Farm dealers need a battery-powered quadcopter that sprays crops, for the spraying contractors they supply. Contractors work on wet, steep or small fields where a tractor does damage. One person sets the aircraft up at the field's edge, refills it and changes its battery many times a day, then drives to the next farm with it in a pickup. It works among dust, rain and farm chemicals, from 0 to 40 °C.

Dealers already stock the battery: 68.4 V, 30 Ah, 13.3 kg, 246 x 140 x 326 mm high, with a handle on top. The aircraft must take it as it is.

Droplet size must be adjustable in flight without changing the dose, and the pilot must see how much liquid is left.

The maker is a small drone builder with its own machine shop. It doesn't lay up composites, and its tooling money is limited.

| Target or limit | Value |
|---|---|
| Yearly volume | 300 |
| Liquid carried | 50 L, 50 kg |
| Take-off mass, full | at most 115 kg |
| Hover with a full tank | 7 min |
| Greatest lift | at least 1.6 times the full weight |
| Spraying rate | at least 14 L/min in all |
| Liquid left, shown in flight | to 1 kg |
| Packed for the road | within 1.3 x 1.3 m, 0.9 m high |
| Packing and battery change | one person, no tools |
| Landing, full | 2 g |
| Works cost without battery | 8,000 euros |
| Tooling | 250,000 euros |

# The design

**What fifty litres asks of four rotors**

I budget 47 kg for the aircraft with battery and dry tank. The pieces add up to 52.2 kg, so I size everything for 102.2 kg full. That is 1,003 N, or 251 N a rotor in hover. A 2 g landing gives 2.0 kN, of which one corner may take half.

1. **Propellers of 1,028 mm.** A full hover takes 10.6 N m at 3,200 rpm on each rotor: 4 x 10.6 x 335 rad/s = 14.2 kW at the shafts, and about 16 kW from the battery. The battery holds 68.4 x 30 = 2,050 Wh, which lasts 7.7 minutes. Propellers of 800 mm would need 1.29 times the power and last 6.0 minutes. A second battery would bring the aircraft to 115.5 kg, over the limit.

2. **Direct-drive outrunner motors.** At 4,300 rpm lift rises by (4,300/3,200)² = 1.8, to 450 N a rotor, and torque to 19 N m. The chosen motor gives 12.5 N m continuously and 22 at its peak, so a reducer would only add mass and wear. Two 6002 bearings carry the shaft; the upper one takes the lift against a lip.

3. **Blades with a metal root.** At 4,300 rpm a blade pulls with 9.9 kN. A forged 7075 tang with a bronze bush takes this, and glass-filled nylon moulded over it gives the aerofoil. A nylon spar is moulded first, because the thick middle would freeze round voids in one shot. The blades pivot, so they can be laid together for the road.

**Getting a 2.3 m aircraft into a pickup**

4. **Arms that fold sideways.** Removable arms would mean unplugging power leads and hoses at every farm. Arms folded upward would put the rotors above 1.2 m. Folded back along the body they stay low, but front and rear arms then want the same space. The side rails therefore rise 10.5° to the rear and the hinges lean 5.5°. Folded tubes pass about 97 mm apart, while the open rotors stand within 5 mm of one height.

5. **A pin for lift, a latch for swing.** Lift bends the arm against an upright 12 mm pin in two bushes 48 mm apart: 450 N x 786 mm / 48 mm = 7.4 kN on each. A hand lever hooks over a pin in the arm's socket and draws it against a hardened screw. That stop is 38.5 mm from the pivot, so play there grows twentyfold at the motor; the screw is adjustable to remove it. A sliding catch keeps the lever shut.

6. **Carbon tubes, 50 mm outside and 46 inside.** At the socket's mouth the bending stress is 450 x 686 / 3,480 mm³ = 89 MPa; the tube's maker must state what it bears. An aluminium tube of this size would weigh 554 g against 325 g. The tubes are bought cut and drilled, since the maker doesn't lay up composites.

**A frame that passes lift straight across**

7. **Two box rails and two cross beams.** Each hinge fork is screwed through its rail into a beam's end, so opposite arms balance through the beam. At full lift the lower screws pull with about 3.8 kN each; tightened to 7 N m, they hold 5.8 kN. Sleeves keep the rails from being crushed. A welded frame would need straightening and would lose its temper at the joints.

8. **Bent tube landing loops.** These are 28 x 2 mm aluminium. The 1.0 kN corner load, 82 mm out from the rear socket's mouth, gives 82,000 / 992 = 83 MPa, where 6061-T6 yields at about 240.

**A tank that floats so it can be weighed**

9. **Four load cells under its shoulders.** A float would misread in a tilted aircraft. Two sheet retainers reach into pockets in the tank with play, so they hold it without carrying its weight.

10. **Rotationally moulded polyethylene, 3.5 mm.** A blow mould of this size could take a third of the tooling money. The tank lies near the rotors' centre and the battery behind it. Emptying the tank moves the balance point by only a few centimetres.

11. **A battery dropped in from above.** Funnelled guides lead its ribs and two spring plungers lock it.

**Droplets that don't depend on flow**

12. **Spinning discs.** With pressure nozzles, flow and droplet size change together. An 82 mm disc at 12,000 rpm has a rim speed of 52 m/s, set by its own motor. One hangs under each rear rotor, fed by its own 8 L/min pump. Of the pump's 2 bar, hose and meter take about 1 and the anti-drip valve 0.5.

**Lines through a folding joint**

13. Two power leads and a signal lead run inside each tube, with a 12 mm hose in the rear ones. They pass the pin on the inside of the fold, where folding slackens them. The motor controller sits in the pod, with its fins out in the rotor's wash.

**Making 300 a year on little tooling**

- Forks, sockets, pods and levers are milled from 6061. Casting dies for them would use money needed for moulds. One fork serves all four corners, two of them upside down.
- Hub and strap are milled from 7075; shafts, bushes and pins are turned.
- Rails are sawn box section. The beams share one extruded section with screw ports.
- Trays, pod lids, tank retainers and the nose's brackets are laser-cut 5052 sheet, folded where needed.
- Thirteen moulds make the blades, spars and covers, the filler cap and the small plastic parts. They need draft and even walls. Covers are ASA, for sunlight.
- Arm hooks are milled from PA6, whose long jaw must flex.
- Motors' windings and magnets, controllers, pumps, meter, sensors and battery are bought.

**Order of assembly and service**

1. Screw rails, beams and forks together; add landing loops, hooks, load cells and guides.
2. Fit trays, distribution board and electronics.
3. Build each motor, then its arm, and pin the arm into its fork.
4. Draw the lines through and plug them in while the pod's lid hangs 80 mm down; close it and fit the latch. Rear arms also get their atomizers.
5. Lower in the tank with its pumps, fit the meter and slide in the retainers.
6. Fit covers, then propellers, then the battery.

For service, with the battery out, the tank lifts out once the retainers are slid back, two hoses uncoupled and four leads unplugged.

**Check against the brief**

- Volume, 300: not shown. It takes 1,200 each of the forks, sockets, pods and levers a year, and their machine hours have to be worked out against what the shop has.
- Liquid: 50 kg, met in the sums above; 50 L, to be tested on the first tank.
- Take-off mass: met, 102 kg, though 5 kg over my own budget.
- Hover, 7 min: to be tested. It leaves only 9% of the battery's charge, about 40 seconds, so the flight controller must be set to land by itself, where it is, once 9% is left. From 10 m up, at 0.5 m/s, that takes 20 of the 40 seconds. A pack that has lost a tenth of its charge to cold or age falls short of 7 minutes. The dealers must say whether they ask it of such a pack; if they do, it needs propellers about a tenth larger to keep the 40 seconds as well.
- Lift: to be tested; 1.8 times by calculation.
- Spraying rate: to be tested; the pumps are rated for 16 L/min.
- Droplet size, and liquid shown to 1 kg: to be tested.
- Packed size: met, 1.09 x 1.14 m and 0.80 m high. The 0.88 m on its loading cradle isn't shown until the cradle is drawn.
- Packing and battery change by one person without tools: met for folding, with 40 N on a lever and up to about 60 N at a motor, and for the battery, 13.3 kg lifted by its handle. Loading is a weak point: without its battery the aircraft still weighs 39 kg, so one person needs a ramp to get it into the pickup. A ramp with a hand winch and a wheeled cradle must come with it; the model doesn't have them yet. He lifts one end at a time onto the cradle, about half the weight, and winches it up. With a cradle of 6 kg, a 2.4 m ramp and a bed 0.8 m high, the pull is 45 x 9.81 x 0.8 / 2.4 = 147 N. The cradle may raise the aircraft by 0.08 m, since only 0.1 m is left under the limit.
- The dealers' battery: met in size, 246 mm wide between guides 246.6 mm apart. The brief doesn't give its ribs, latch holes and contacts, so guides, plungers and socket have to be checked against a dealer's pack.
- Landing at 2 g: to be tested, above all at the socket screws.
- Rain, dust, chemicals and temperature: to be tested.
- Works cost and tooling: not costed. Milled fittings, the rotational mould and shared parts serve them. Both must be costed before release, including the tangs' forging dies and the beams' extrusion die.

Weak spots: four rotors can't fly on after one fails. The flight controller must therefore hold the aircraft inside a boundary, farther from people than it can fall; that distance has to be worked out, and may leave edges unsprayed. The blade roots need a fatigue test, which must also set the blades' life in hours. The nylon hooks grip less when moist, an estimated 90 N against 220 dry. That is only 25 N at the motor, so their hold on a rough track has to be calculated; if it is too weak, a strap must be added. The aircraft has no stop button of its own; a disarm command stops the motors, and on the ground the battery's switch cuts all power. A stray touch of the remote could start the rotors again while the pilot walks up, so the remote that comes with the aircraft needs a guarded stop button that latches. The flight controller must keep the motors disarmed until he releases it. This button isn't in the model yet. It relies on the radio and the flight controller, so he must switch the battery off before he refills.

**Four needs that hold up release**

Four needs are missed: a boundary that keeps a falling aircraft off people, whose distance has to be worked out; a life in hours for the blades, which the fatigue test must set; the ramp, winch and cradle, without which one person can't load it; and the remote's guarded stop button. The model that follows has none of them, and all four hold up its release.

design.py (build123d, millimetres) builds the pieces and their assembly, and ends with product, the parts list, where each made piece names the folder of its shop programs. Its other words: bodies: what moves as one, the first standing still; joins: how the copies of a body hold; joints: a tree, each at 0 in the pose drawn; stops: copies that meet at the end of a range; followers: pushed along until they touch; springs: their two ends; cables: drawn only; order: each copy with the way it comes from, and how far; show: about six seconds of the product at work; limbs: a latch, tab or flap that bends as part of its piece; carries: the load of its use; yearly: how many are made in a year; spec: the ratings, loads, sizes and flows of such a product; drives: what moves each axis; tools: tool points with their payload; balances: it walks, flies, swims or balances. Part 1 of 5:

FILE: design.py
"""Crop-spraying quadcopter: 50 litre tank, four folding arms, two centrifugal atomizers. The nose points to -Y."""
from functools import cache
from math import asin, atan2, cos, degrees, hypot, radians, sin, tan

from build123d import *


SIDES = (1, -1)
FRONT, REAR = -1, 1
ARMS = [(1, FRONT), (-1, FRONT), (1, REAR), (-1, REAR)]
CLEAR = {3: 3.4, 4: 4.5, 5: 5.5, 6: 6.6, 8: 9}  # ISO 273 clearance holes
PITCH = {3: 0.5, 4: 0.7, 5: 0.8, 6: 1.0, 8: 1.25}
BREAK = 0.5  # lead-in at bores and spigots

# Frame
FRAME_Y, FRAME_Z = -8, 517.5
RAIL_X, RAIL_W, RAIL_H, RAIL_WALL, RAIL_L, RAIL_SLOPE = 190, 30, 70, 4, 632, 10.5
BEAM_HALF = RAIL_X - RAIL_W
BEAM_W, BEAM_H, BEAM_WALL, BEAM_PORT = 56, 48, 4.5, 11
BEAM_BOLTS = [(y, z) for y in (-20, 20) for z in (-16, 16)]
BEAM_INSET, BEAM_TAP, DUCT_D, DUCT_BORE = 5, 18, 28, 25
SLEEVE_D, SLEEVE_WALL = 10, 1.5
RAIL_DUCTS = {"power": (0, 212, 21), "rear": (2, 262, 16), "front": (0, -205, 21)}  # cable holes in the rails' tops: x, y, diameter
POWER_DUCT, HOSE_DUCT, SIGNAL_DUCT = (116, DUCT_D), (70, DUCT_D), (100, 16)  # holes in the beams: x, diameter

# Arm hinge; u runs along the arm and v toward its lever
PIVOT_X, PIVOT_Y, PIVOT_Z = 240, 285, 46.5
HINGE_PITCH, ARM_YAW, FOLD, ARM_L = 5.5, 36, 123, 786
FORK_H, FORK_GAP, FORK_BASE, FORK_CORNER = 72, 58, 8, 8.5
FORK_NEAR, FORK_FAR, FORK_NOSE, FORK_WALL_END, FORK_WINDOW = -33, 56, 40, 16, 23
FORK_POCKET, PIN_D, PIN_HEAD_D, PIN_HEAD_H = 2.5, 12, 18, 2
WALL_GAP, FOOT_PIN_D, FOOT_PINS = 0.6, 8, (-21, 21)
STOP_U, STOP_V, STOP_SCREW, STOP_WELL, STOP_TAP = FORK_WALL_END + 0.5, 38.5, (8, 16), (14, 9.5), 27  # the face of the arm's stop, and the well for its head in the end of the fork's wall
LOCK_U, LOCK_SCREW = -1, (6, 12)
BUSH_D, BUSH_L, BUSH_FLANGE_D, BUSH_FLANGE = 15, 8, 24, 0.9
BUSH_CLOSURE = 0.03  # the bush is bored so much over size, and closes as it is pressed in
SOCKET_W, SOCKET_H, SOCKET_BLOCK, SOCKET_END, SOCKET_D = 60, 56, 46, 100, 55
SOCKET_SEAT, SOCKET_WAY, SOCKET_MOUTH, SOCKET_CHEEK, GLUE_GAP = 30, 39, 4, 8, 0.2
SOCKET_RELIEF, GUARD_BORE, GUARD_L = (22, 13), 36, 10  # the folded lines sweep through the relief: its end in u and v
TUBE_D, TUBE_WALL = 50, 2
ROOT_SCREW_U, POD_SCREW_X, TUBE_HOLE, LINER_BORE = 40, -99, 5.1, 41  # the screws that clock the tube, and the liner under the clamp
LEVER_AT, LEVER_PIN, LEVER_SWING = (30, 47), 8, 60
LEVER_PIN_HEAD, LEVER_PIN_TIP, CLIP_SIZE = (12, 1.5), 2.5, (6, 12, 0.7)  # DIN 6799 clip: groove, outside, thickness
JAW_REACH, JAW_DWELL, JAW_FLARE, JAW_RISE = 28, 4, 30, 3.5  # the lever's hook: it rests for 4 degrees, and opens by 3.5 mm at 30
HOOK_PIN_AT, HOOK_PIN_D, KEEPER_AT, KEEPER_D = (57, 36), 6, (88, 47.6), 4
LEVER_HUB, LEVER_WEB, LEVER_L, LEVER_ROOT_H, LEVER_INNER = 9, 3, 184, 57, 15.2
LEVER_BOSS, LEVER_LIP, CATCH_PINS, CATCH_PIN_Y, CATCH_PIN_D = (150, 156), -10.5, (74, 172), -6.2, 4
CATCH_NOSE, CATCH_TIP, CATCH_TRAVEL, CATCH_SEAT, CATCH_FLOOR, CATCH_RAMP = 55.5, 211, 8, 122, (-4, -1.5), -7.8
SPRING_D, SPRING_WIRE, SPRING_FREE, SPRING_Y = 6.4, 0.6, 36, 2.3
HOOK_X, HOOK_Y, HOOK_DROP, HOOK_W, HOOK_BAND, HOOK_SCREWS = 251, {FRONT: -82, REAR: 50}, 46, 24, 7.5, (4, 18)

# Motor pod; x runs along the arm from the rotor axis, z up from the tube's axis
POD_PLAN = [(71, 33), (29, 69), (-30, 69), (-78, 40)]
POD_Z0, POD_Z1, POD_CHAMFER, POD_WALL, POD_DECK, POD_LID = -26, 38, 9, 2.5, 4, 2
POD_SCREWS = [(64, 0), (0, 62), (0, -62), (-63, 40), (-63, -40)]
POD_HOLE_AT = (-26, 17)
CLAMP_X0, CLAMP_X1, CLAMP_W, CLAMP_Z0, CLAMP_Z1, CAP_Z1 = -120, -78, 80, -30, 27, 51
CLAMP_SCREWS = [(x, y) for x in (-110, -88) for y in (-32, 32)]
CLAMP_GAP, CLAMP_SEAT_D, TUBE_STOP, POD_WAY, DECK_D = 1, TUBE_D + 0.1, -76, 40, 106
BEACON_X, BEACON_D, BEACON_H, STUD_D = 45, 26, 7, 12
ESC_SIZE, ESC_SCREWS = (64, 96, 28), [(38, 34), (-38, -34)]
PHASE_SOCKETS, SUPPLY_SOCKETS, BUS_SOCKET = [(x, -14) for x in (19, 27, 35)], [(8, 2), (0, 2)], (-7, 2)  # in two blocks on the controller's top
SOCKETS_Z, SOCKET_BLOCK_SIZE, LAMP_SOCKET_Z, SPRAY_SOCKET = 12, (26, 12, 16), -5, (-22, 13)
LID_DROP = 80  # the leads lie in loops over the controller, so that the lid hangs this far down with all of them plugged in
FIN_L, FIN_T, FIN_H, FIN_YS = 58, 1.2, 9, range(27, 46, 3)  # a bank on each side of the controller's base, out in the rotor's wash

# Motor and propeller
MOTOR_D, MOTOR_Z0, MOTOR_SEAM, RING_Z1, MOTOR_Z1 = 135, 42, 55, 82, 88
BASE_FOOT_D, BASE_PILOT_D, BASE_FLOOR, BASE_TUBE_D, BASE_TUBE_Z1, BASE_PCD, BASE_VENT_D, PHASE_HOLE = 88, 44, 45, 40, 76.5, 72, 12, 18
BEARING_BORE, BEARING_D, BEARING_W, BEARING_Z = 15, 32, 9, (40, 65)  # 6002-2RS with C3 clearance
BEARING_TOP, BEARING_FIT, BEARING_LAND, PRELOAD_H = BEARING_Z[1] + BEARING_W, 0.01, 27, 0.8
SHAFT_Z0, SHAFT_SEAT_D = BEARING_Z[0] + 0.5, 16  # the shaft ends short of the lower ring, so that its screw clamps the stack
CIRCLIP_D, CIRCLIP_T, CIRCLIP_GROOVE, CIRCLIP_Z = 33.7, 1.2, 1.3, BEARING_Z[0] - PRELOAD_H  # DIN 472 for a 32 bore
STATOR_D, STATOR_Z, STATOR_SLOTS, MAGNET_BORE, RING_BORE, MAGNET_Z1 = 122, (54, 78), 36, 123.4, 130, 76.5
BELL_VENTS, BELL_VENT_W, BELL_VENT_Z, BELL_SKIRT_Z, BELL_WEB, BELL_HUB_D, BELL_HUB_Z = 18, 16, 85, 76.6, 4, 46, 79
BELL_BEVEL, SPIGOT_WALL, VENT_END_R = (4, 2.2), 3, 67  # a vent's round end is centred on this radius; under the vents the spigot is whole
RING_SHRINK, RING_PINS, RING_PIN, RING_PIN_Z = 0.1, 6, (2, 5), 79  # the ring is shrunk on and cross-pinned
SHAFT_HEAD_D, SHAFT_HEAD_H = 20, 4
HUB_PCD, HUB_BOSS_D, HUB_POST_D, HUB_PLATE, HUB_POST_H = 32, 44, 26, 5, 10
HUB_CROWN, HUB_LOBE_D, HUB_WELL_D = 4, 11, 8
HUB_SPIGOT_D, HUB_PEG_D, HUB_PEG_H = 12, 10, 3.7
HUB_ROOT_R = 1  # the fillet at a spigot's root, which lies inside the shim and the chamfer of the blade's bush
BLADE_PIVOT, BLADE_ROOT_T, STRAP_T, STRAP_W, STRAP_EYE_D, SHIM_T, WAVE_GAP = 39, 12, 4, 20, 26, 0.5, 0.7
BLADE_Z = MOTOR_Z1 + HUB_POST_H + SHIM_T
STRAP_Z = BLADE_Z + BLADE_ROOT_T + WAVE_GAP
PROP_PHASE, STOW_TURN, BLADE_FOLD, BLADE_SWING = 3, 28, 85, (125, 145)
BLADE_ROOT_R, BLADE_HEEL, BLADE_PAD, BLADE_EDGE, BLADE_CAMBER = 21, 20, (28, 12), 0.9, 0.04  # the pad ends in a round: its place and radius
BLADE_BUSH_D, TANG_EYE_D, TANG_DRAFT = 16, 33, 5
# The tang's stations: radius, middle across the blade, height over the middle of the root, width, thickness in front and behind, pitch
TANG_ROWS = [(39, 0, 0, 30, 9, 9, 0), (52, 0, 0, 25, 8, 8, 0), (62, -0.5, 0.2, 25, 6.8, 3.6, 4), (82, -3.5, 0.2, 30, 5.6, 2.4, 12), (150, -14, 0.5, 58, 3.4, 2.2, 13)]
TANG_KEY_D, TANG_KEY_GAP, TANG_KEY_ROWS, TANG_KEY_REACH = 5, 10, {104: 2, 117: 3, 130: 4, 143: 5}, 4  # each row's radius and count
SPAR_INSET, SPAR_SPAN, SPAR_BACK, SPAR_FLAT = 3.5, (TANG_ROWS[-1][0] + 3, 390), 0.8, 0.38  # the spar lies between these radii, and has these shares of chord and thickness
SPAR_TAB_R, SPAR_TAB = 170, (6, 2)  # at the leading edge, under the parting, where the spar is gated
SPAR_PEG_D, SPAR_PEGS = 3, [(180, 0.2), (180, 0.55), (270, 0.35), (360, 0.3)]  # radius and share of the chord
# Blade stations: radius, leading edge, trailing edge, their heights over the middle of the root, thickness
BLADE_ROWS = [(52, 15, -15, 0, 0, 11), (60, 15, -19, 0, 0, 11.5), (82, 16, -29, 3, -7, 11.5), (160, 19, -66, 7, -14, 10), (330, 16, -41, 5.5, -4.5, 6.5), (514, 13, -15, 6, 2.5, 2.8)]

# Atomizer, under the rear pods
ATOM_X, ATOM_TOP = -16, POD_Z0 - POD_LID
WEDGE_X, WEDGE_FOOT_X, WEDGE_W, WEDGE_Z0, WEDGE_WALL = (-76, 54), (-36, 24), 46, -78, 2.5
WEDGE_SCREWS, WEDGE_DUCT_X, WEDGE_WELL_D, WEDGE_SEAT_Z = [(x, y) for x in (-55, 38) for y in (-15, 15)], -43.5, 9, ATOM_TOP - 4
VALVE_AT, VALVE_D = (-6, -53), 34
VALVE_BARREL, VALVE_THREAD, VALVE_BORE, VALVE_REACH, PLUG_HEAD = 20, (14, 1.5), 12, (11, 18), (19, 5)  # cap and plug reach in with a thread, and then a plain tip
SEAL_D, SEAL_GLAND, SEAL_AT = 1.5, (1.2, 2), 15  # the O-ring's cord, its groove's depth and width, and its place on the tip
WEDGE_LEAN = 0.5  # each side draws in by so much toward the foot
STALK_D, STALK_WALL, STALK_Z, COLLAR_Z = 28, 1.5, (-195, -66), -88
HOUSING_D, HOUSING_Z, HOUSING_BORE, HOUSING_THREAD = 48, (-241, -207, -183), 42.9, 44
HOUSING_FLUTES, HOUSING_FLUTE_D, HOUSING_FLUTE_Z, NOZZLE_RINGS, RING_GROOVE = 6, 12, -229, (-253, -260), (1.5, 0.6)
NOZZLE_Z0, NOZZLE_FLANGE_D, NOZZLE_FLANGE_Z, NOZZLE_FLOOR, HOSE_R, HOSE_BOSS_D, HOSE_BOSS_Z = -279, 78, -272, -261, 31, 15, -267
GALLERY_D, GALLERY_Z, RING_SEAT_D, RING_T, WEIR_D, WEIR_SLIT = 71, -275, 73, 1.5, 34, 0.6
DISC_D, DISC_Z0, DISC_HUB_Z, DISC_TEETH = 82, -286, -279, 36
SPINDLE_D, SPINDLE_FLAT, SPINDLE_SHOULDER, SPINDLE_SCREW_X = 7, 2.8, -283, 12.5
HOSE_D, HOSE_BORE, BARB_D = 12, 8, 8.3
BARB_BORE, BARB_L, INLET_RISE = 6, 18, 35

# Landing gear: corners of the loop from the front socket to the rear one
LEG_D, LEG_WALL, LEG_R = 28, 2, 56
LEG_CORNERS = [(206, -317, 112), (237, -266, -18), (228, -114, 93), (228, 174, 93), (241, 385, -32), (219, 367, 265)]
LEG_SEAT = {FRONT: (134, 0, 0), REAR: (143, 0, 0)}  # on the cross beams
LEG_START = {FRONT: (58, 0, -26), REAR: (4, 0, -18)}
LEG_BLOCK, LEG_LUG, LEG_SCREW_GAP, LEG_PLINTH, LEG_PLINTH_D, LEG_DEPTH = 42, 17, {FRONT: 32, REAR: 18}, 18, 32, 44
LEG_SCREW, LEG_TAP, LEG_DOWEL_D, LEG_DOWEL_SEAT = {FRONT: 6, REAR: 8}, {FRONT: 22, REAR: 18}, 10, (6, 4)  # a dowel stands so deep in the socket and in the beam

# Tank
TANK_WALL, TANK_R, TANK_HALF, TANK_LOW_HALF, TANK_DECK, TANK_FRONT, TANK_BACK = 3.5, 7, 187, 149, 731, -237, 113
TANK_LOW_FRONT, TANK_SUMP_Y, TANK_BOTTOM, TANK_HUMP_X, TANK_HUMP_Z, TANK_LIFT = -173, -72, 106, -40, 775, 12
TANK_GROOVES, TANK_RECESS, TANK_COVE = [(163, 193), (225, 255), (287, 317)], 4, 4
TANK_FLUTES, FLUTE_R, FLUTE_DEPTH = (365, 465, 565), 30, 5
TANK_PANELS = [[(-111, 150), (-36, 172), (-36, 197), (-111, 226)], [(-111, 246), (-38, 216), (-38, 398), (-111, 388)]]
FILLER_AT, FILLER_TILT, FILLER_HOLE, NECK_D, NECK_H, NECK_PITCH = (93, 22), 11, 95, 130, 44, 4
LID_D, LID_H, LID_WALL, LID_RIBS, LID_SKIRT, LID_DISH = 176, 32, 3, 12, 14, (72, 124)
NECK_WALL, GASKET_D, GASKET_T, GASKET_SET, VENT_D = 6.5, (116, 130.6), 3, 2.1, 6
CELL_S, CELL_SIZE, CELL_SCREW_GAP, SADDLE_H, SADDLE_L = {FRONT: -105, REAR: 50}, (26, 56, 16), 44, 34, 72
SADDLE_PANEL = 3
OUTLET_Z, OUTLET_D, PUMP_Y, METER_Z, METER_SCREW_X, SENSOR_AT = 128, 18, -20, 270, 46, (131, -155, 146)
TANK_FLOOR, HANGER_X, HANGER_Y = [(TANK_SUMP_Y, 150), (50, 184)], 62, 14  # the pumps' manifold hangs on two bosses under the floor
RETAINER_S, RETAINER_L, RETAINER_T, RETAINER_SCREW_GAP, RETAINER_SLIDE = -10, 90, 3, 60, 10
RETAINER_SLANT = 4  # its inner edge draws back toward the nose, where the full tank's wall bulges
POCKET_DEPTH, POCKET_H, POCKET_R, POCKET_PLAY = 10, 28, 4, 1.5  # the retainers' pockets in the tank

# Battery
BATTERY_HALF, BATTERY_Y, BATTERY_Z, BATTERY_HEAD_Z, BATTERY_HEAD_Y = 116, (122, 238), (372, 690), 616, 262
CASE_WELL_D, CASE_WELL_INSET = 7, 12  # its lid's screws are sunk at the corners
GUIDE_Y, GUIDE_Z, GUIDE_L, GUIDE_SPAN, GUIDE_SCREW_GAP, GUIDE_SLOT, GUIDE_WALL = 170, 548, 76, (488, 572), 48, 20, 2.6
GUIDE_PLAY, GUIDE_FUNNEL, RIB_HALF, RIB_Z = 0.3, (5, 14), BATTERY_HALF + 7, (470, 492)  # the rib tapers to its tip between these heights
LATCH_Z, LATCH_THREAD, LATCH_BOSS, LATCH_PIN_D, LATCH_BITE, LATCH_TRAVEL = 500, 10, 24, 6, 5, 6
GRIP_HALF, GRIP_ROOM = 58, 42  # the hand's room under the battery's handle
PLUG_Y, PLUG_SCREW_X = 252, 50

# Covers; a crease of the nose is an arc through three points, from the back to the tip
COVER_WALL, NOSE_Z, NOSE_BACK, NOSE_SIDE, CHIN_Z, CHIN_BACK = 2.5, 444, -246, 194, 392, -332
NOSE_CREASES = [[(110, -220, 606), (-360, 549), (47, -434, NOSE_Z)], [(145, -200, 605), (-360, 545), (61, -431, NOSE_Z)],
                [(159, -175, 570), (-348, 512), (75, -425, NOSE_Z)], [(200, -150, 533), (-300, 509), (200, -391, NOSE_Z)]]
NOSE_RIM, NOSE_FACET = [(51, -434), (135, -409), (193, -330)], (-407, 495)
NOSE_SIDE_SCREWS, NOSE_TOP_SCREW, NOSE_PAD_Z = [(-186, 513), (-204, 510)], (58, -266), 588
DOME_Y, DOME_Z, DOME_BOSS_D, DOME_D, DOME_H = -345, 567, 76, 69, 87
CAMERA_Z, CAMERA_SIZE, CAMERA_BARREL, CAMERA_SCREW_X, LAMP_X = 414, (112, 28, 6), 16, 46, 33
CHIN_TOE_Y, CHIN_SCREWS = -398, [(x, y) for y in (-366, -346) for x in (-26, 26)]
RADAR_LEAD_Y, RADAR_LEAD_D = -356, 10
RADAR_SIZE, RADAR_TILT, RADAR_Y, RADAR_SCREWS = (92, 82, 24), 8, -380, [(x, -50) for x in (-24, 24)]
TAIL_Z0, TAIL_DECK, TAIL_TOP, TAIL_Y, TAIL_SIDE, TAIL_BAY = 562, 637, 678, (120, 350), 189, (126, 266)
TAIL_SCREWS = [(x, 571) for x in (-70, 0, 70)]
TOE_AT, TOE_W, TOE_T = (178, 129), 18, 3  # a toe on each wing is screwed to its rail: x, and the place along the rail
ANTENNA_AT, ANTENNA_Z, ANTENNA_BOSS_D, ANTENNA_D, ANTENNA_H = (156, 250), 655, 56, 44, 46

# Trays and electronics, in the frames of the cross beams
SHEET_T, SHEET_R, CLINCH_HOLE = 2, 2, {3: 4.2, 4: 5.4}
EAR_X, EAR_Y, LEAD_HOLE, LEAD_Y, PUMP_LEAD_X, METER_LEAD_X = 134, (52, 68), 8, 62, 114, -126
TRAY_SCREWS = [(x, y) for x in (-96, 96) for y in (-8, 8)]
STRUT_SCREWS = [(-40, 0), (40, 0)]
MODULES = {"Flight controller": (Pos(0, -6), (64, 46, 20)), "CAN hub": (Pos(0, -54), (64, 34, 12)),
           "Power module": (Pos(66, -16) * Rot(0, 0, 90), (44, 34, 18)), "Radio": (Pos(-66, -16) * Rot(0, 0, 90), (44, 34, 18))}
MODULE_PORTS = {"Flight controller": [(x, y) for y in (12, 0, -12) for x in (-20, 20)] + [(side * 8, end * 12) for side, end in ARMS], "CAN hub": [(x, y) for y in (7, -7) for x in (-26, -16, -6, 6, 16, 26)],
                "Power module": [(x, 0) for x in (16, 6, -4, -14)], "Radio": [(6, 0), (-4, 0), (-14, 0), (16, -7), (16, 7)]}
LINK_AT, LINK_SIZE = (100, -348), (70, 14, 1.5)  # the radio's two antennas, on the chin's floor
BOARD_SIZE, BOARD_Y, BOARD_LIFT = (170, 76, 3.2), 30, 8
BOARD_HOLES = [(x, y) for x in (-80, 0, 80) for y in (-33, 33)]
BATTERY_STUDS, MOTOR_STUDS = [(x, -12) for x in (15, 30, 45)], [(66, y) for y in (-30, -7.5, 7.5, 30)]  # on each side of the board; the middle pair is minus
STUD_PINS, STUD_PITCH, STUD_HOLE = 5, 2.54, 1.5  # each terminal is pressed into a square field of holes
PUMP_PLUG, NOSE_PLUG, HUB_PLUG, DATA_PLUG, METER_PLUG = (53, 30), (26, 21), (-13, 20), (-13, 32), (13, 31)

LOW = (Align.CENTER, Align.CENTER, Align.MIN)
HIGH = (Align.CENTER, Align.CENTER, Align.MAX)
X, Y, Z = Vector(1, 0, 0), Vector(0, 1, 0), Vector(0, 0, 1)


# Frames of reference

def polar(r, angle):
    return r * cos(radians(angle)), r * sin(radians(angle))


def ring(d, count, start=0):
    return [polar(d / 2, start + 360 * k / count) for k in range(count)]


def both(half):
    """An outline from its +Y half."""
    return [*half, *((x, -y) for x, y in reversed(half) if y)]


def across(half):
    """An outline from its +X half."""
    return [*half, *((-x, y) for x, y in reversed(half) if x)]


def point(place, *at):
    return (place * Pos(*at)).position


def way(place, *along):
    return point(place, *along) - place.position


def facing(at, normal, x_dir=None):
    return Location(Plane(at, x_dir, normal) if x_dir else Plane(at, z_dir=normal))


RAIL = Pos(0, FRAME_Y, FRAME_Z) * Rot(RAIL_SLOPE, 0, 0)
HINGE_TILT = Rot(-HINGE_PITCH, 0, 0)
FILLER = Pos(*FILLER_AT, TANK_DECK) * Rot(0, FILLER_TILT, 0)
FORK_FOOT = RAIL_X - PIVOT_X
FORK_UV = Rot(0, 0, ARM_YAW)


def pivot(side, end):
    return Vector(side * PIVOT_X, FRAME_Y + end * PIVOT_Y, FRAME_Z + end * PIVOT_Z)


def beam_at(end):
    return Pos(pivot(0, end)) * HINGE_TILT * Pos(0, -end * BEAM_INSET, 0)


def rail_at(side):
    return RAIL * Pos(side * (RAIL_X - RAIL_W / 2), 0, 0)


def fork_at(side, end):
    """X points away from the rail and Y to the lever's side: two of the four hinges lie upside down."""
    return facing(pivot(side, end), way(HINGE_TILT, 0, 0, side * end), X * side)


def arm_at(side, end):
    return fork_at(side, end) * FORK_UV


def pin_at(side, end):
    return Pos(pivot(side, end)) * HINGE_TILT


def lever_at(side, end):
    return arm_at(side, end) * Pos(*LEVER_AT)


def lever_pin_at(side, end):
    """Its head is on top in all four hinges."""
    return Pos(lever_at(side, end).position) * HINGE_TILT * Pos(0, 0, FORK_H / 2)


def pod_at(side, end):
    """The holes in the tube set the pod level across it."""
    along = way(arm_at(side, end), 1, 0, 0)
    return facing(pivot(side, end) + along * ARM_L, along.cross(Z.cross(along)), along)


def tube_at(side, end):
    """Z runs out along the arm; X points up in the front arms and down in the rear ones."""
    return facing(point(arm_at(side, end), SOCKET_SEAT, 0, 0), way(arm_at(side, end), 1, 0, 0), way(pod_at(side, end), 0, 0, -end))


def retainer_at(side):
    """On the rail's underside: X points away from the tank, and Z down."""
    return rail_at(side) * facing((0, RETAINER_S, -RAIL_H / 2), -Z, X * side)


def prop_at(side, end):
    return pod_at(side, end) * Rot(0, 0, 90 + side * end * PROP_PHASE)


def hook_at(side, end):
    """X points away from the rail, and Y from the tube toward the screws."""
    on_tube = point(pin_at(side, end), 0, HOOK_Y[end] - pivot(side, end).Y, 0)
    up = way(HINGE_TILT, 0, 0, -end)
    return facing((side * RAIL_X, on_tube.Y, on_tube.Z), (X * side).cross(up), X * side)


def cell_at(side, end):
    return rail_at(side) * Pos(0, CELL_S[end], RAIL_H / 2 + SADDLE_H * (end == REAR))


def leg_seat(side, end):
    """The face of a leg socket that lies on its beam: Z points into the beam, X along the lean of the leg."""
    x, y, z = LEG_SEAT[end]
    seat = point(beam_at(end), side * x, y + BEAM_W / 2 * (end == FRONT), z - BEAM_H / 2 * (end == REAR))
    normal = way(beam_at(end), *((0, -1, 0) if end == FRONT else (0, 0, 1)))
    reach = leg_knee(side, end) - seat
    return facing(seat, normal, reach - normal * reach.dot(normal))


def leg_knee(side, end):
    x, y, z = LEG_CORNERS[0 if end == FRONT else -1]
    return Vector(side * x, y, z)


def leg_bore(end):
    """The bottom of a leg socket's bore, in the socket: Z runs down the leg."""
    start, knee = Vector(LEG_START[end]), point(leg_seat(1, end).inverse(), leg_knee(1, end))
    down = (knee - start).normalized()
    return facing(start + down * (16 if end == REAR else 8), down, Y.cross(down))


def leg_path(side):
    tops = [(leg_seat(side, end) * leg_bore(end)).position for end in (FRONT, REAR)]
    return [tops[0], *(Vector(side * x, y, z) for x, y, z in LEG_CORNERS), tops[1]]


# Shaping helpers

def turned(*profile):
    """A solid of revolution about Z through (radius, z) corners."""
    with BuildPart() as part:
        with BuildSketch(Plane.XZ):
            Polygon(*profile, align=None)
        revolve(axis=Axis.Z)
    return part.part


def prism(outline, low, high, plane=Plane.XY, r=0, taper=0):
    with BuildPart() as part:
        with BuildSketch(plane.offset(low)) as sketch:
            Polygon(*outline, align=None)
            if r:
                fillet(sketch.vertices(), r)
        extrude(amount=abs(high - low), dir=plane.z_dir * (1 if high > low else -1), taper=taper)
    return part.part


def block(xs, ys, zs):
    return Pos(min(xs), min(ys), min(zs)) * Solid.make_box(*(abs(b - a) for a, b in (xs, ys, zs)))


def rectangle(xs, ys):
    return [(xs[0], ys[0]), (xs[1], ys[0]), (xs[1], ys[1]), (xs[0], ys[1])]


def rod(place, d, low, high):
    return place * Pos(0, 0, min(low, high)) * Solid.make_cylinder(d / 2, abs(high - low))


def lead_in(place, d, size=BREAK):
    """The chamfer at the mouth of a hole that runs along -Z of the place."""
    return place * Pos(0, 0, -size) * Solid.make_cone(d / 2, d / 2 + size, size)


def barb(place):
    """A tail for the 12 x 8 hose, from the place along its Z, with room for a clip behind its ridge."""
    r = BARB_D / 2
    return place * turned((0, 0), (r, 0), (r, BARB_L - 6), (r + 0.5, BARB_L - 6), (HOSE_BORE / 2 - 0.3, BARB_L), (0, BARB_L))


def post(at, d, z0, z1, draft=1.0):
    """A drafted boss or pin, d across at z0, that narrows toward z1."""
    far = d / 2 - abs(z1 - z0) * tan(radians(draft))
    return facing((*at, z0), Z if z1 > z0 else -Z) * Solid.make_cone(d / 2, far, abs(z1 - z0))


def holes(places, d, depth):
    """Holes that run along -Z of each place."""
    return [rod(p, d, -depth, 0.01) for p in places]


def seat_hole(place, d, depth):
    """A blind hole along -Z of the place, which ends in the drill's point."""
    return place * turned((0, 0), (0, -depth - 0.3 * d), (d / 2, -depth), (d / 2, 0))


def drilled(blank, bores):
    with BuildPart() as part:
        add(blank)
        add(bores, mode=Mode.SUBTRACT)
    return part.part


def spots(points, z, normal=Z):
    return [facing((x, y, z), normal) for x, y in points]


def inset(outline, by):
    """A convex outline with every side moved inward."""
    face = Face(Wire.make_polygon(outline))
    corners = [v.center() for v in face.outer_wire().offset_2d(-by, kind=Kind.INTERSECTION).vertices()]
    middle = face.center()
    return [(p.X, p.Y) for p in sorted(corners, key=lambda p: atan2(p.Y - middle.Y, p.X - middle.X))]


def facet(inside, a, b, c=None):
    """The plane through three corners, or through two and along X, facing away from the point inside."""
    a, b = Vector(a), Vector(b)
    normal = (b - a).cross(Vector(c) - a if c else X).normalized()
    return Plane(a, z_dir=normal if normal.dot(a - Vector(inside)) > 0 else -normal)


def flat(at, normal):
    return Plane(at, z_dir=Vector(normal))


def twins(planes):
    flip = lambda v: Vector(-v.X, v.Y, v.Z)
    return [*planes, *(flat(flip(p.origin), flip(p.z_dir)) for p in planes if abs(p.z_dir.X) > 1e-6)]


def faceted(planes, wall=0.0, r=0.0):
    """The body behind all the planes, a wall smaller, with its edges rounded."""
    with BuildPart() as part:
        Box(2000, 2000, 2000)
        for plane in planes:
            split(bisect_by=plane.offset(-max(wall, r)), keep=Keep.BOTTOM)
        if r > wall:
            offset(amount=r - wall)
    return part.part


def flange(edge, outline, angle, span):
    """A bend and its flange. edge: X along the sheet's edge, Y outward, Z through the sheet. Gives the two solids."""
    axis_z = SHEET_T + SHEET_R if angle > 0 else -SHEET_R
    face = Face(Wire.make_polygon([(span[0], 0, 0), (span[1], 0, 0), (span[1], 0, SHEET_T), (span[0], 0, SHEET_T)]))
    bend = Solid.revolve(face, abs(angle), Axis((0, 0, axis_z), X if angle > 0 else -X))
    leaf = flange_at(edge, angle)
    return [edge * bend, leaf * prism(outline, 0, SHEET_T)]


def flange_at(edge, angle):
    axis_z = SHEET_T + SHEET_R if angle > 0 else -SHEET_R
    return edge * Pos(0, 0, axis_z) * Rot(angle, 0, 0) * Pos(0, 0, -axis_z)


# Frame

def rail_duct(side, name):
    x, y, _ = RAIL_DUCTS[name]
    return Pos(side * x, y, RAIL_H / 2)


def beam_ducts(end):
    if end == FRONT:
        return [facing((k * SIGNAL_DUCT[0], -BEAM_W / 2, 0), -Y) for k in SIDES]
    return [facing((k * x, 0, up * BEAM_H / 2), Z * up) for k in SIDES for (x, _), up in ((POWER_DUCT, 1), (HOSE_DUCT, -1))]


def rail_holes(side):
    """Each hole of a side rail: its place, diameter, depth, and whether it is tapped."""
    own, out, inner = rail_at(side).inverse(), X * side, side * BEAM_HALF
    outside = lambda p: own * facing((side * RAIL_X, p.Y, p.Z), out)
    inside = lambda p: own * facing((inner, p.Y, p.Z), -out)
    found = []
    for end in (FRONT, REAR):
        found += [(outside(beam_at(end).position), DUCT_D, RAIL_W, False)]
        for y, z in BEAM_BOLTS:
            bolt = point(beam_at(end), 0, y, z)
            found += [(outside(bolt), CLEAR[6], RAIL_WALL, False), (inside(bolt), SLEEVE_D + 0.1, RAIL_WALL, False)]
        found += [(outside(point(beam_at(end), 0, 0, z)), FOOT_PIN_D, RAIL_WALL, False) for z in FOOT_PINS]
        found += [(outside(point(hook_at(side, end), 0, HOOK_DROP + y, 0)), 4, RAIL_WALL, True) for y in HOOK_SCREWS]
        found += [(Pos(0, CELL_S[end] + k * CELL_SCREW_GAP / 2, RAIL_H / 2), 4, RAIL_WALL, True) for k in SIDES]
    found += [(own * toe_screws(0)[side < 0], 4, RAIL_WALL, True)]
    found += [(rail_duct(side, name), d, RAIL_WALL, False) for name, (_, _, d) in RAIL_DUCTS.items()]
    found += [(own * retainer_at(side) * Pos(0, k * RETAINER_SCREW_GAP / 2), 4, RAIL_WALL, True) for k in SIDES]
    found += [(outside(Vector(0, y, z)), 4, RAIL_WALL, True) for y, z in NOSE_SIDE_SCREWS]
    found += [(inside(Vector(0, GUIDE_Y + k * GUIDE_SCREW_GAP / 2, GUIDE_Z)), 4, RAIL_WALL, True) for k in SIDES]
    return found


def side_rail(side):
    with BuildPart() as rail:
        with BuildSketch(Plane.XZ):
            Rectangle(RAIL_W, RAIL_H)
            Rectangle(RAIL_W - 2 * RAIL_WALL, RAIL_H - 2 * RAIL_WALL, mode=Mode.SUBTRACT)
        extrude(amount=RAIL_L / 2, both=True)
        add([rod(p, d, -depth, 0) for p, d, depth, _ in rail_holes(side)], mode=Mode.SUBTRACT)
    return rail.part


@cache
def make_left_rail():
    return side_rail(1)


@cache
def make_right_rail():
    return side_rail(-1)


def beam_section():
    """An extrusion with a screw port in each corner."""
    corner = (BEAM_BOLTS[-1][0] - BEAM_PORT / 2, BEAM_BOLTS[-1][1] - BEAM_PORT / 2)
    with BuildSketch() as section:
        RectangleRounded(BEAM_W, BEAM_H, 2)
        with BuildSketch(mode=Mode.SUBTRACT) as void:
            Rectangle(BEAM_W - 2 * BEAM_WALL, 2 * corner[1])
            Rectangle(2 * corner[0], BEAM_H - 2 * BEAM_WALL)
            fillet([v for v in void.vertices() if abs(abs(v.X) - corner[0]) + abs(abs(v.Y) - corner[1]) < 0.01], BEAM_PORT / 2)
        with Locations(*BEAM_BOLTS):
            Circle(2.5, mode=Mode.SUBTRACT)
    return section.sketch


LEG_GRIP = {FRONT: BEAM_W, REAR: BEAM_WALL}


def leg_screws(side, end):
    """The front pair goes through the beam's solid corners, in hollow dowels that take the leg's twist; the rear pair sits inside the beam, on its floor."""
    return [leg_seat(side, end) * Pos(k * LEG_SCREW_GAP[end] / 2, 0, LEG_GRIP[end]) for k in SIDES]


def beam_holes(end):
    """Each cross hole of a beam: its place, diameter, depth, and whether it is tapped, or is a dowel's seat."""
    own, top = beam_at(end).inverse(), BEAM_H / 2
    legs = [own * s for side in SIDES for s in leg_screws(side, end)]
    found = [(p, 4, BEAM_WALL, True) for p in spots(TRAY_SCREWS, top)]
    mouths = [s * Pos(0, 0, -LEG_GRIP[end]) * Rot(180, 0, 0) for s in legs]
    found += [(p, LEG_DOWEL_D, LEG_DOWEL_SEAT[1], "seat") for p in mouths if end == FRONT]
    found += [(p, CLEAR[LEG_SCREW[end]], LEG_GRIP[end], False) for p in mouths]
    if end == FRONT:
        found += [(facing((x, -BEAM_W / 2, z), -Y), 4, BEAM_WALL, True) for x, z in STRUT_SCREWS]
        found += [(p, SIGNAL_DUCT[1], BEAM_WALL, False) for p in beam_ducts(end)]
        nuts = [(p.position.X, p.position.Y) for name in MODULES for p in module_screws(name)]
        found += [(p, 7, BEAM_WALL, False) for p in spots([(x, y) for x, y in nuts if abs(y) < BEAM_W / 2], top)]
    else:
        found += [(p, DUCT_D, BEAM_WALL, False) for p in beam_ducts(end)]
        found += [(p, 4, top - BEAM_BOLTS[-1][1] + BEAM_PORT / 2, True) for p in spots(PLUG_SCREWS, top)]
        found += [(s * Pos(0, 0, BEAM_H - BEAM_WALL), 13.5, BEAM_WALL, False) for s in legs]
    return found


def cross_beam(end):
    section = beam_section()
    with BuildPart() as beam:
        extrude(Plane.YZ * section, amount=BEAM_HALF, both=True)
        add(holes([facing((side * BEAM_HALF, y, z), X * side) for side in SIDES for y, z in BEAM_BOLTS], 6, BEAM_TAP), mode=Mode.SUBTRACT)
        add([seat_hole(p, d, depth) if kind == "seat" else rod(p, d, -depth, 0) for p, d, depth, kind in beam_holes(end)], mode=Mode.SUBTRACT)
    return beam.part


@cache
def make_front_beam():
    return cross_beam(FRONT)


@cache
def make_rear_beam():
    return cross_beam(REAR)


@cache
def make_crush_sleeve():
    with BuildPart() as sleeve:
        Cylinder(SLEEVE_D / 2, RAIL_W - RAIL_WALL, align=LOW)
        Hole(SLEEVE_D / 2 - SLEEVE_WALL)
    return sleeve.part


def leg_socket(end):
    bore, half = leg_bore(end), LEG_BLOCK / 2
    with BuildPart() as socket:
        add(bore * prism(rectangle((-half, half), (-half, half)), -6 if end == FRONT else -40, LEG_DEPTH, r=5))
        if end == FRONT:
            heel = [point(bore, k * half, 0, -6) for k in SIDES]
            lug = [(-BEAM_H / 2, 0), (BEAM_H / 2, 0), *((p.X, p.Z) for p in sorted(heel, key=lambda p: -p.Z)), (-BEAM_H / 2, -LEG_TAP[end] - 8)]
            add(prism(lug, -LEG_LUG / 2, LEG_LUG / 2, Plane.XZ))
            add([seat_hole(p, LEG_DOWEL_D, LEG_DOWEL_SEAT[0] + BREAK) for p in leg_socket_taps(end)], mode=Mode.SUBTRACT)
        else:
            split(bisect_by=Plane.XY.offset(-LEG_PLINTH), keep=Keep.BOTTOM)
            with BuildSketch():
                Circle(LEG_PLINTH_D / 2)
            extrude(amount=-LEG_PLINTH)
        add([rod(bore, LEG_D + 0.1, 0, LEG_DEPTH), lead_in(bore * Pos(0, 0, LEG_DEPTH), LEG_D + 0.1, 1)], mode=Mode.SUBTRACT)
        add(rod(leg_bolt(end), CLEAR[5], -LEG_BLOCK, 0), mode=Mode.SUBTRACT)
        add(holes(leg_socket_taps(end), LEG_SCREW[end], LEG_TAP[end]), mode=Mode.SUBTRACT)
    return socket.part


def leg_socket_taps(end):
    return [leg_seat(1, end).inverse() * s * Pos(0, 0, -LEG_GRIP[end]) for s in leg_screws(1, end)]


def leg_bolt(end):
    return leg_bore(end) * facing((0, LEG_BLOCK / 2, LEG_DEPTH / 2), Y)


@cache
def make_front_leg_socket():
    return leg_socket(FRONT)


@cache
def make_rear_leg_socket():
    return leg_socket(REAR)


def landing_loop(side):
    corners = leg_path(side)
    with BuildPart() as loop:
        with BuildLine() as path:
            start = corners[0]
            for a, b, c in zip(corners, corners[1:], corners[2:]):
                come, go = (b - a).normalized(), (c - b).normalized()
                reach = LEG_R * tan(radians(come.get_angle(go)) / 2)
                Line(start, b - come * reach)
                TangentArc(b - come * reach, start := b + go * reach, tangent=come)
            Line(start, corners[-1])
        with BuildSketch(flat(corners[0], corners[1] - corners[0])):
            Circle(LEG_D / 2)
            Circle(LEG_D / 2 - LEG_WALL, mode=Mode.SUBTRACT)
        sweep(path=path.wire())
        add([rod(leg_seat(side, end) * leg_bolt(end), CLEAR[5], -LEG_BLOCK, 0) for end in (FRONT, REAR)], mode=Mode.SUBTRACT)
    return loop.part


@cache
def make_left_landing_loop():
    return landing_loop(1)


@cache
def make_right_landing_loop():
    return landing_loop(-1)


HOOK_FOOT, HOOK_LIPS = 8, (-16.5, 25.3)
HOOK_FILLET = 3.2  # inside corners are round, for the cutter
HOOK_ROOT, HOOK_FLEX = (HOOK_X - RAIL_X - 29, -8), 11  # where the long jaw bends, and how far


def hook_screws():
    return [facing((HOOK_FOOT, HOOK_DROP + y, 0), X) for y in HOOK_SCREWS]


@cache
def make_arm_hook():
    """A C whose long jaw snaps over a folded arm and holds it with 90 N when moist and 220 N when dry, or 25 to 60 N at the motor; the rear pair is fitted upside down."""
    reach, r = HOOK_X - RAIL_X, TUBE_D / 2 + 0.8
    top, knee = HOOK_DROP + HOOK_SCREWS[-1] + 9, HOOK_DROP - 3
    with BuildPart() as hook:
        with BuildSketch() as outline:
            with Locations((reach, 0)):
                Circle(r + HOOK_BAND)
            Polygon((0, 20), (reach - r - HOOK_BAND + 1, -6), (reach, 0), (reach - 18, 24), (HOOK_FOOT, knee), (HOOK_FOOT, top), (0, top), align=None)
            fillet([outline.vertices().sort_by_distance(corner)[0] for corner in ((HOOK_FOOT, knee, 0), (reach - 22, 26, 0))], HOOK_FILLET)
            fillet(outline.vertices().sort_by_distance((reach - r - HOOK_BAND, -6, 0))[0], HOOK_BAND)
            with Locations((reach, 0)):
                Circle(r, mode=Mode.SUBTRACT)
            low, high = HOOK_LIPS
            Polygon((reach, low), (reach + 21, low), (reach + 40, low - 14), (reach + 40, high + 14), (reach + 12, high), (reach, high), align=None, mode=Mode.SUBTRACT)
            with BuildSketch(mode=Mode.SUBTRACT) as window:
                Polygon((HOOK_FOOT, 36), (HOOK_FOOT, 21), (26.5, 3), (32, 23), align=None)
                fillet(window.vertices(), HOOK_FILLET)
        extrude(amount=HOOK_W / 2, both=True)
        add(holes(hook_screws(), CLEAR[4], HOOK_FOOT), mode=Mode.SUBTRACT)
    return hook.part


def saddle_core():
    return prism(rectangle((SADDLE_PANEL + 2.5 - RAIL_W / 2, RAIL_W / 2 - SADDLE_PANEL - 2.5), (-SADDLE_L / 2 + 2.5, SADDLE_L / 2 - 2.5)), 0, SADDLE_H - 3, r=3.5, taper=1)


def saddle_blank():
    return prism(rectangle((-RAIL_W / 2, RAIL_W / 2), (-SADDLE_L / 2, SADDLE_L / 2)), 0, SADDLE_H, r=3, taper=1)


def saddle_panels():
    """Each side is sunk within a rim."""
    return [prism(rectangle(sorted((k * (RAIL_W / 2 - SADDLE_PANEL), k * RAIL_W)), (3.5 - SADDLE_L / 2, SADDLE_L / 2 - 3.5)), 0, SADDLE_H - 3, r=2, taper=1) & saddle_blank() for k in SIDES]


@cache
def make_saddle():
    """Lifts a rear load cell under the tank's ledge."""
    posts = [(0, k * CELL_SCREW_GAP / 2) for k in SIDES]
    with BuildPart() as saddle:
        add(saddle_blank())
        add([saddle_core(), *saddle_panels()], mode=Mode.SUBTRACT)
        add([post(p, 11, SADDLE_H - 3, 0) for p in posts])
        add([post(p, 5.6, 0, SADDLE_H, 0.8) for p in posts], mode=Mode.SUBTRACT)
    return saddle.part


RETAINER_X = (TANK_LOW_HALF - POCKET_DEPTH + POCKET_PLAY - (RAIL_X - RAIL_W / 2), RAIL_W / 2 - 2)
RETAINER_PLAN = [(RETAINER_X[0], -RETAINER_L / 2), (RETAINER_X[1], -RETAINER_L / 2), (RETAINER_X[1], RETAINER_L / 2), (RETAINER_X[0] + RETAINER_SLANT, RETAINER_L / 2)]
RETAINER_SLOTS = [(-RETAINER_SLIDE / 2, k * RETAINER_SCREW_GAP / 2) for k in SIDES]


@cache
def make_tank_retainer():
    """Reaches into a pocket of the tank and stops it every way, with play, so that the load cells still weigh; with its screws slack it slides clear. Its narrow end points to the nose"""
    with BuildPart() as retainer:
        with BuildSketch() as plan:
            Polygon(*RETAINER_PLAN, align=None)
            fillet(plan.vertices(), 2)
            with Locations(*RETAINER_SLOTS):
                SlotCenterToCenter(RETAINER_SLIDE, CLEAR[4], mode=Mode.SUBTRACT)
        extrude(amount=RETAINER_T)
    return retainer.part


GUIDE_REACH, GUIDE_FLOOR = BEAM_HALF - BATTERY_HALF - 1.5, BEAM_HALF - RIB_HALF - GUIDE_PLAY
GUIDE_YS, LATCH_AT = tuple(z - GUIDE_Z for z in GUIDE_SPAN), (0, LATCH_Z - GUIDE_Z)

def guide_flank(out, low, high):
    """One side of the slot for the battery's rib, from low to high, set out by so much: it flares at the top."""
    x, (flare, long), top = GUIDE_SLOT / 2 + GUIDE_PLAY + out, GUIDE_FUNNEL, GUIDE_YS[1]
    return [(x, low), (x, top - long), (x + flare * (high - top + long) / long, high)]


def guide_rooms():
    """The pockets that open toward the battery: the middle one is the slot."""
    low, high, side = GUIDE_YS[0] + GUIDE_WALL, GUIDE_YS[1] - GUIDE_WALL, GUIDE_L / 2 - GUIDE_WALL
    wing = [(side, low), (side, high), *guide_flank(GUIDE_WALL, low, high)[::-1]]
    outlines = [wing, [(-x, y) for x, y in reversed(wing)], across(guide_flank(0, low, high))]
    return [prism(outline, GUIDE_REACH, GUIDE_WALL, r=2.5, taper=0.7) for outline in outlines]


def guide_blank():
    """Z points from the rail to the battery, whose rib runs in the slot and whose ledge rests on the guide's top. The boss takes the latch."""
    with BuildPart() as guide:
        add(prism(rectangle((-GUIDE_L / 2, GUIDE_L / 2), GUIDE_YS), 0, GUIDE_REACH, r=5, taper=0.7))
        add(guide_rooms(), mode=Mode.SUBTRACT)
        add(prism(across(guide_flank(0.05, GUIDE_YS[0] - 2, GUIDE_YS[1] + 2)), GUIDE_REACH, GUIDE_FLOOR, taper=0.7), mode=Mode.SUBTRACT)
        add(post(LATCH_AT, LATCH_THREAD + 5.5, 0, LATCH_BOSS, 0.7))
        add(post(LATCH_AT, LATCH_THREAD - 1.2, LATCH_BOSS, 0, 0.6), mode=Mode.SUBTRACT)
        with Locations(*[(k * GUIDE_SCREW_GAP / 2, 0) for k in SIDES]):
            Hole(CLEAR[4] / 2)
    return guide.part


@cache
def make_battery_guide():
    return drilled(guide_blank(), [rod(Pos(*LATCH_AT), LATCH_THREAD, 0, LATCH_BOSS)])


# Arm hinge

def fork_bolts():
    return [facing((FORK_FOOT + FORK_BASE, y - BEAM_INSET, z), X) for y, z in BEAM_BOLTS]


def foot_pins():
    """Two spring pins take the arm's twist and lift into the rail, so that the screws only clamp."""
    return [facing((FORK_FOOT + FORK_BASE, -BEAM_INSET, z), X) for z in FOOT_PINS]


def stop_screw():
    """The arm's stop is the hardened head of this screw, in the end of the fork's wall. With the arm folded, it is turned out until the lever takes 40 N to shut"""
    return FORK_UV * facing((FORK_WALL_END, STOP_V, 0), X)


def lock_screw():
    """Its brass tip locks the stop's thread, from the fork's outer face"""
    return FORK_UV * facing((LOCK_U, FORK_FAR, 0), Y)


def on_foot(v):
    """How far along the arm the fork's foot lies, at v."""
    return (FORK_FOOT + v * sin(radians(ARM_YAW))) / cos(radians(ARM_YAW))


def fork_pockets():
    """The ribbed pattern of the fork's cheeks; each row starts along the foot."""
    rows = {(-29, -17): (-44, -14, 2), (-14, -2): (-44, -14), (1, 13): (-30, -14), (16, 26): (-14, 12, 36), (29, 39): (-14, 12), (42, 52): (18,)}
    cells = [rectangle((15, 36), (-5, 13))]
    for (v0, v1), ends in rows.items():
        cells += [[(on_foot(v0) + 4, v0), (ends[0], v0), (ends[0], v1), (on_foot(v1) + 4, v1)], *(rectangle((a + 3, b), (v0, v1)) for a, b in zip(ends, ends[1:]))]
    return cells


@cache
def make_fork():
    """The foot lies on the rail at -X; the cheeks carry the arm's pivot and the lever's."""
    top, gap, wall = FORK_H / 2, FORK_GAP / 2, SOCKET_W / 2 + WALL_GAP
    floor = FORK_FOOT + FORK_BASE
    plan = [(on_foot(FORK_NEAR), FORK_NEAR), (4, FORK_NEAR), (16, -10), (FORK_NOSE, -10), (FORK_NOSE, FORK_FAR), (on_foot(FORK_FAR), FORK_FAR)]
    with BuildPart() as fork:
        with BuildSketch(Plane(FORK_UV)) as outline:
            Polygon(*plan, align=None)
            fillet([v for v in outline.vertices() if v.X > 0], FORK_CORNER)
        extrude(amount=top, both=True)
        add(prism(rectangle((-120, FORK_WINDOW), (-gap, gap)), floor, 100, Plane.YZ, r=FORK_CORNER), mode=Mode.SUBTRACT)
        add(FORK_UV * prism(rectangle((-29, 80), (-gap, gap)), -wall, 60, Plane.XZ, r=FORK_CORNER), mode=Mode.SUBTRACT)
        add(FORK_UV * block((FORK_WALL_END, 80), (-40, 80), (-gap, gap)), mode=Mode.SUBTRACT)
        for k in SIDES:
            add([FORK_UV * prism(cell, k * (top - FORK_POCKET), k * top, r=3.2) for cell in fork_pockets()], mode=Mode.SUBTRACT)
        Hole(PIN_D / 2)
        with Locations(FORK_UV * Pos(*LEVER_AT)):
            Hole(LEVER_PIN / 2)
        add(holes(fork_bolts(), CLEAR[6], FORK_BASE) + holes(foot_pins(), FOOT_PIN_D, FORK_BASE), mode=Mode.SUBTRACT)
        add(rod(facing((floor, -BEAM_INSET, 0), X), DUCT_D, -FORK_BASE, 0), mode=Mode.SUBTRACT)
        add([*holes([stop_screw()], *STOP_WELL), *holes([stop_screw()], STOP_SCREW[0], STOP_TAP), *holes([lock_screw()], LOCK_SCREW[0], FORK_FAR - STOP_V)], mode=Mode.SUBTRACT)
    return fork.part


SOCKET_LUGS = [(66, 19, 42), (96, 5, 52.4)]  # end along the arm, half height, reach


def socket_sleeve(half, reach):
    """The sleeve's section with a lug toward the lever."""
    with BuildSketch() as section:
        Circle(SOCKET_D / 2)
        Rectangle(reach, 2 * half, align=(Align.MIN, Align.CENTER))
        fillet([v for v in section.vertices() if abs(abs(v.Y) - half) < 0.01 and v.X < reach - 1], 6.5)
    return section.sketch


def root_screw():
    return facing((ROOT_SCREW_U, SOCKET_LUGS[0][2], 0), Y)


@cache
def make_socket():
    """X runs out along the arm from the pivot. The hook's lug runs back as a heel that meets the stop. The wall on the side of the fold is cut back, so that the hose bends at three diameters"""
    half, tail, gap = SOCKET_W / 2, SOCKET_W / 2 - 0.5, SOCKET_H / 2 - SOCKET_CHEEK
    with BuildPart() as socket:
        with BuildSketch():
            Circle(tail)
            Polygon(*both([(0, tail), (SOCKET_MOUTH, half), (SOCKET_BLOCK, half)]), align=None)
        extrude(amount=SOCKET_H / 2, both=True)
        add(rod(facing((0, 0, 0), X), SOCKET_D, SOCKET_BLOCK, SOCKET_END))
        for end, height, reach in SOCKET_LUGS:
            extrude(Plane.YZ.offset(SOCKET_BLOCK) * socket_sleeve(height, reach), amount=end - SOCKET_BLOCK, dir=X)
        add(block((STOP_U, SOCKET_BLOCK), (0, SOCKET_LUGS[0][2]), (-SOCKET_LUGS[0][1], SOCKET_LUGS[0][1])))
        add(prism([(30, SOCKET_LUGS[0][2]), (76, SOCKET_LUGS[0][2]), (84, 66), (30, 66)], -20, 20, r=4.5), mode=Mode.SUBTRACT)
        add([rod(facing((0, 0, 0), X), TUBE_D + GLUE_GAP, SOCKET_SEAT, SOCKET_END), lead_in(facing((SOCKET_END, 0, 0), X), TUBE_D + GLUE_GAP, 0.8)], mode=Mode.SUBTRACT)
        add(rod(facing((0, 0, 0), X), SOCKET_WAY, 0, SOCKET_SEAT), mode=Mode.SUBTRACT)
        add(block((-half, SOCKET_MOUTH), (-half - 1, half + 1), (-gap, gap)), mode=Mode.SUBTRACT)
        add(prism(rectangle((-SOCKET_W, SOCKET_RELIEF[1]), (-gap, gap)), 0, SOCKET_RELIEF[0], Plane.YZ, r=FORK_CORNER), mode=Mode.SUBTRACT)
        add(holes([root_screw()], 5, SOCKET_LUGS[0][2] - SOCKET_WAY / 2), mode=Mode.SUBTRACT)
        Hole(BUSH_D / 2)
        add([rod(Pos(*HOOK_PIN_AT), HOOK_PIN_D, -20, 20), rod(Pos(*KEEPER_AT), KEEPER_D, -10, 10)], mode=Mode.SUBTRACT)
    return socket.part


def bush_profile():
    r, bore = BUSH_D / 2 + 0.02, (PIN_D + BUSH_CLOSURE) / 2
    return [(bore, -BUSH_L), (r - 0.3, -BUSH_L), (r, -BUSH_L + 0.6), (r, 0), (BUSH_FLANGE_D / 2, 0), (BUSH_FLANGE_D / 2, BUSH_FLANGE - BREAK), (BUSH_FLANGE_D / 2 - BREAK, BUSH_FLANGE), (bore + 0.3, BUSH_FLANGE), (bore, BUSH_FLANGE - 0.3)]


@cache
def make_bush():
    return turned(*bush_profile())


PIN_GRIP, PIN_TAP = FORK_H, 14


def pin_profile():
    """Head and washer lie outside the fork, so the pin bears on the whole of both cheeks"""
    r, head = PIN_D / 2 - 0.015, PIN_HEAD_D / 2
    return [(0, -PIN_GRIP), (r - BREAK, -PIN_GRIP), (r, BREAK - PIN_GRIP), (r, 0), (head, 0), (head, PIN_HEAD_H - BREAK), (head - BREAK, PIN_HEAD_H), (0, PIN_HEAD_H)]


@cache
def make_pivot_pin():
    with BuildPart() as pin:
        add(turned(*pin_profile()))
        add(rod(Pos(), 6, -PIN_GRIP, PIN_TAP - PIN_GRIP), mode=Mode.SUBTRACT)
    return pin.part


CLIP_GROOVE = (-FORK_H - CLIP_SIZE[2] - 0.1, -FORK_H - 0.05)


def lever_pin_profile():
    r, head, high, tip = LEVER_PIN / 2 - 0.015, LEVER_PIN_HEAD[0] / 2, LEVER_PIN_HEAD[1], -FORK_H - LEVER_PIN_TIP
    return [(0, tip), (r - BREAK, tip), (r, tip + BREAK), (r, 0), (head, 0), (head, high - BREAK), (head - BREAK, high), (0, high)]


@cache
def make_lever_pin():
    """It hangs by its head, with a clip under the fork."""
    with BuildPart() as pin:
        add(turned(*lever_pin_profile()))
        add(turned(*rectangle((CLIP_SIZE[0] / 2, LEVER_PIN), CLIP_GROOVE)), mode=Mode.SUBTRACT)
    return pin.part


def lever_side():
    root = LEVER_ROOT_H / 2
    return both([(-LEVER_HUB, root), (38, root), (50, 21), (150, 20), (LEVER_L, 18)])


def lever_channel():
    return both([(-20, 22), (33, 22), (46, LEVER_INNER), (LEVER_L + 10, LEVER_INNER)])


@cache
def make_lever():
    """A channel whose flanges hook over the socket's pin: their flare draws the arm in from 3 degrees short and wedges it on its stop screw. The origin is its pivot."""
    pin = Vector(HOOK_PIN_AT) - Vector(LEVER_AT)
    shut, web = degrees(atan2(pin.Y, pin.X)), LEVER_HUB - LEVER_WEB
    middle, flank = pin.length - 0.03, pin.length + HOOK_PIN_D / 2
    with BuildPart() as lever:
        with BuildSketch() as plan:
            Polygon((-LEVER_HUB, LEVER_HUB), (-LEVER_HUB, -LEVER_HUB), (12, -15), (22, -15), (22, -JAW_REACH), (29, -JAW_REACH), (43, LEVER_LIP), (LEVER_L, LEVER_LIP), (LEVER_L, LEVER_HUB), align=None)
            fillet([v for v in plan.vertices() if v.Y < 0 and (v.X < 0 or 35 < v.X < 60)], 6.5)
            SlotArc(ThreePointArc(*(polar(middle, shut + a) for a in (3, -20, -45)), mode=Mode.PRIVATE), HOOK_PIN_D + 0.06, mode=Mode.SUBTRACT)
            with BuildLine():
                flare = TangentArc(polar(flank, shut - JAW_DWELL), polar(flank + JAW_RISE, shut - JAW_FLARE), tangent=polar(1, shut - JAW_DWELL - 90))
                Polyline(flare @ 1, polar(flank + JAW_RISE, shut - 45), polar(middle, shut - 45), polar(middle, shut - JAW_DWELL), flare @ 0)
            make_face(mode=Mode.SUBTRACT)
            Circle(LEVER_PIN / 2, mode=Mode.SUBTRACT)
        extrude(amount=LEVER_ROOT_H / 2, both=True)
        with BuildSketch(Plane.XZ) as side:
            Polygon(*lever_side(), align=None)
            fillet([v for v in side.vertices() if 45 < v.X < 55], 12)
        extrude(amount=30, both=True, mode=Mode.INTERSECT)
        with BuildSketch(Plane.XZ.offset(-web)) as channel:
            Polygon(*lever_channel(), align=None)
            fillet([v for v in channel.vertices() if 30 < v.X < 50], 12)
        extrude(amount=40, mode=Mode.SUBTRACT)
        add(block(LEVER_BOSS, (0, web), (-6, 6)))
        with Locations(*[(x, CATCH_PIN_Y) for x in CATCH_PINS]):
            Hole(CATCH_PIN_D / 2)
    return lever.part


@cache
def make_catch():
    """Slides in the lever; its forked nose lies behind the socket's keeper pin, and rides over it on a 45 degree ramp. A thumb pulls its tip."""
    (y0, y1), half, top = CATCH_FLOOR, LEVER_INNER - 0.25, LEVER_HUB - LEVER_WEB - 0.2
    tab, stop = LEVER_L + 2, LEVER_BOSS[1]
    ribs = [((CATCH_NOSE + 1.5, LEVER_L - 2), (k * (half - 3.2), k * half)) for k in SIDES] + [((CATCH_SEAT - 1, LEVER_BOSS[0] - CATCH_TRAVEL), (k * 3.6, k * 5.6)) for k in SIDES]
    ribs += [((CATCH_SEAT - 2, CATCH_SEAT), (1 - half, half - 1)), ((stop, stop + 2), (1 - half, half - 1))]
    with BuildPart() as catch:
        add(prism(both([(CATCH_NOSE, half), (tab + 16, half), (CATCH_TIP, 4)]), -y1, -y0, Plane.XZ))
        add([prism(rectangle(xs, zs), -y1, -top, Plane.XZ, taper=1) for xs, zs in ribs])
        add(prism(rectangle((tab, CATCH_TIP - 1), (-1.3, 1.3)), -y1, -top - 4, Plane.XZ, taper=1))
        add(prism(rectangle((CATCH_TIP - 5, CATCH_TIP - 2), (-6, 6)), -y1, -top - 4, Plane.XZ, taper=1))
        add([prism(rectangle((CATCH_NOSE, CATCH_NOSE + 7.5), (k * 5.6, k * 8.6)), -y0, -CATCH_RAMP, Plane.XZ, taper=1) for k in SIDES])
        add(block((CATCH_NOSE, SOCKET_LUGS[1][0] - LEVER_AT[0] + 1), (y0, y1), (-5.6, 5.6)), mode=Mode.SUBTRACT)
        add(prism([(CATCH_NOSE, CATCH_RAMP), (CATCH_NOSE + y1 - 0.8 - CATCH_RAMP, CATCH_RAMP), (CATCH_NOSE, y1 - 0.8)], -half, half), mode=Mode.SUBTRACT)
    return catch.part
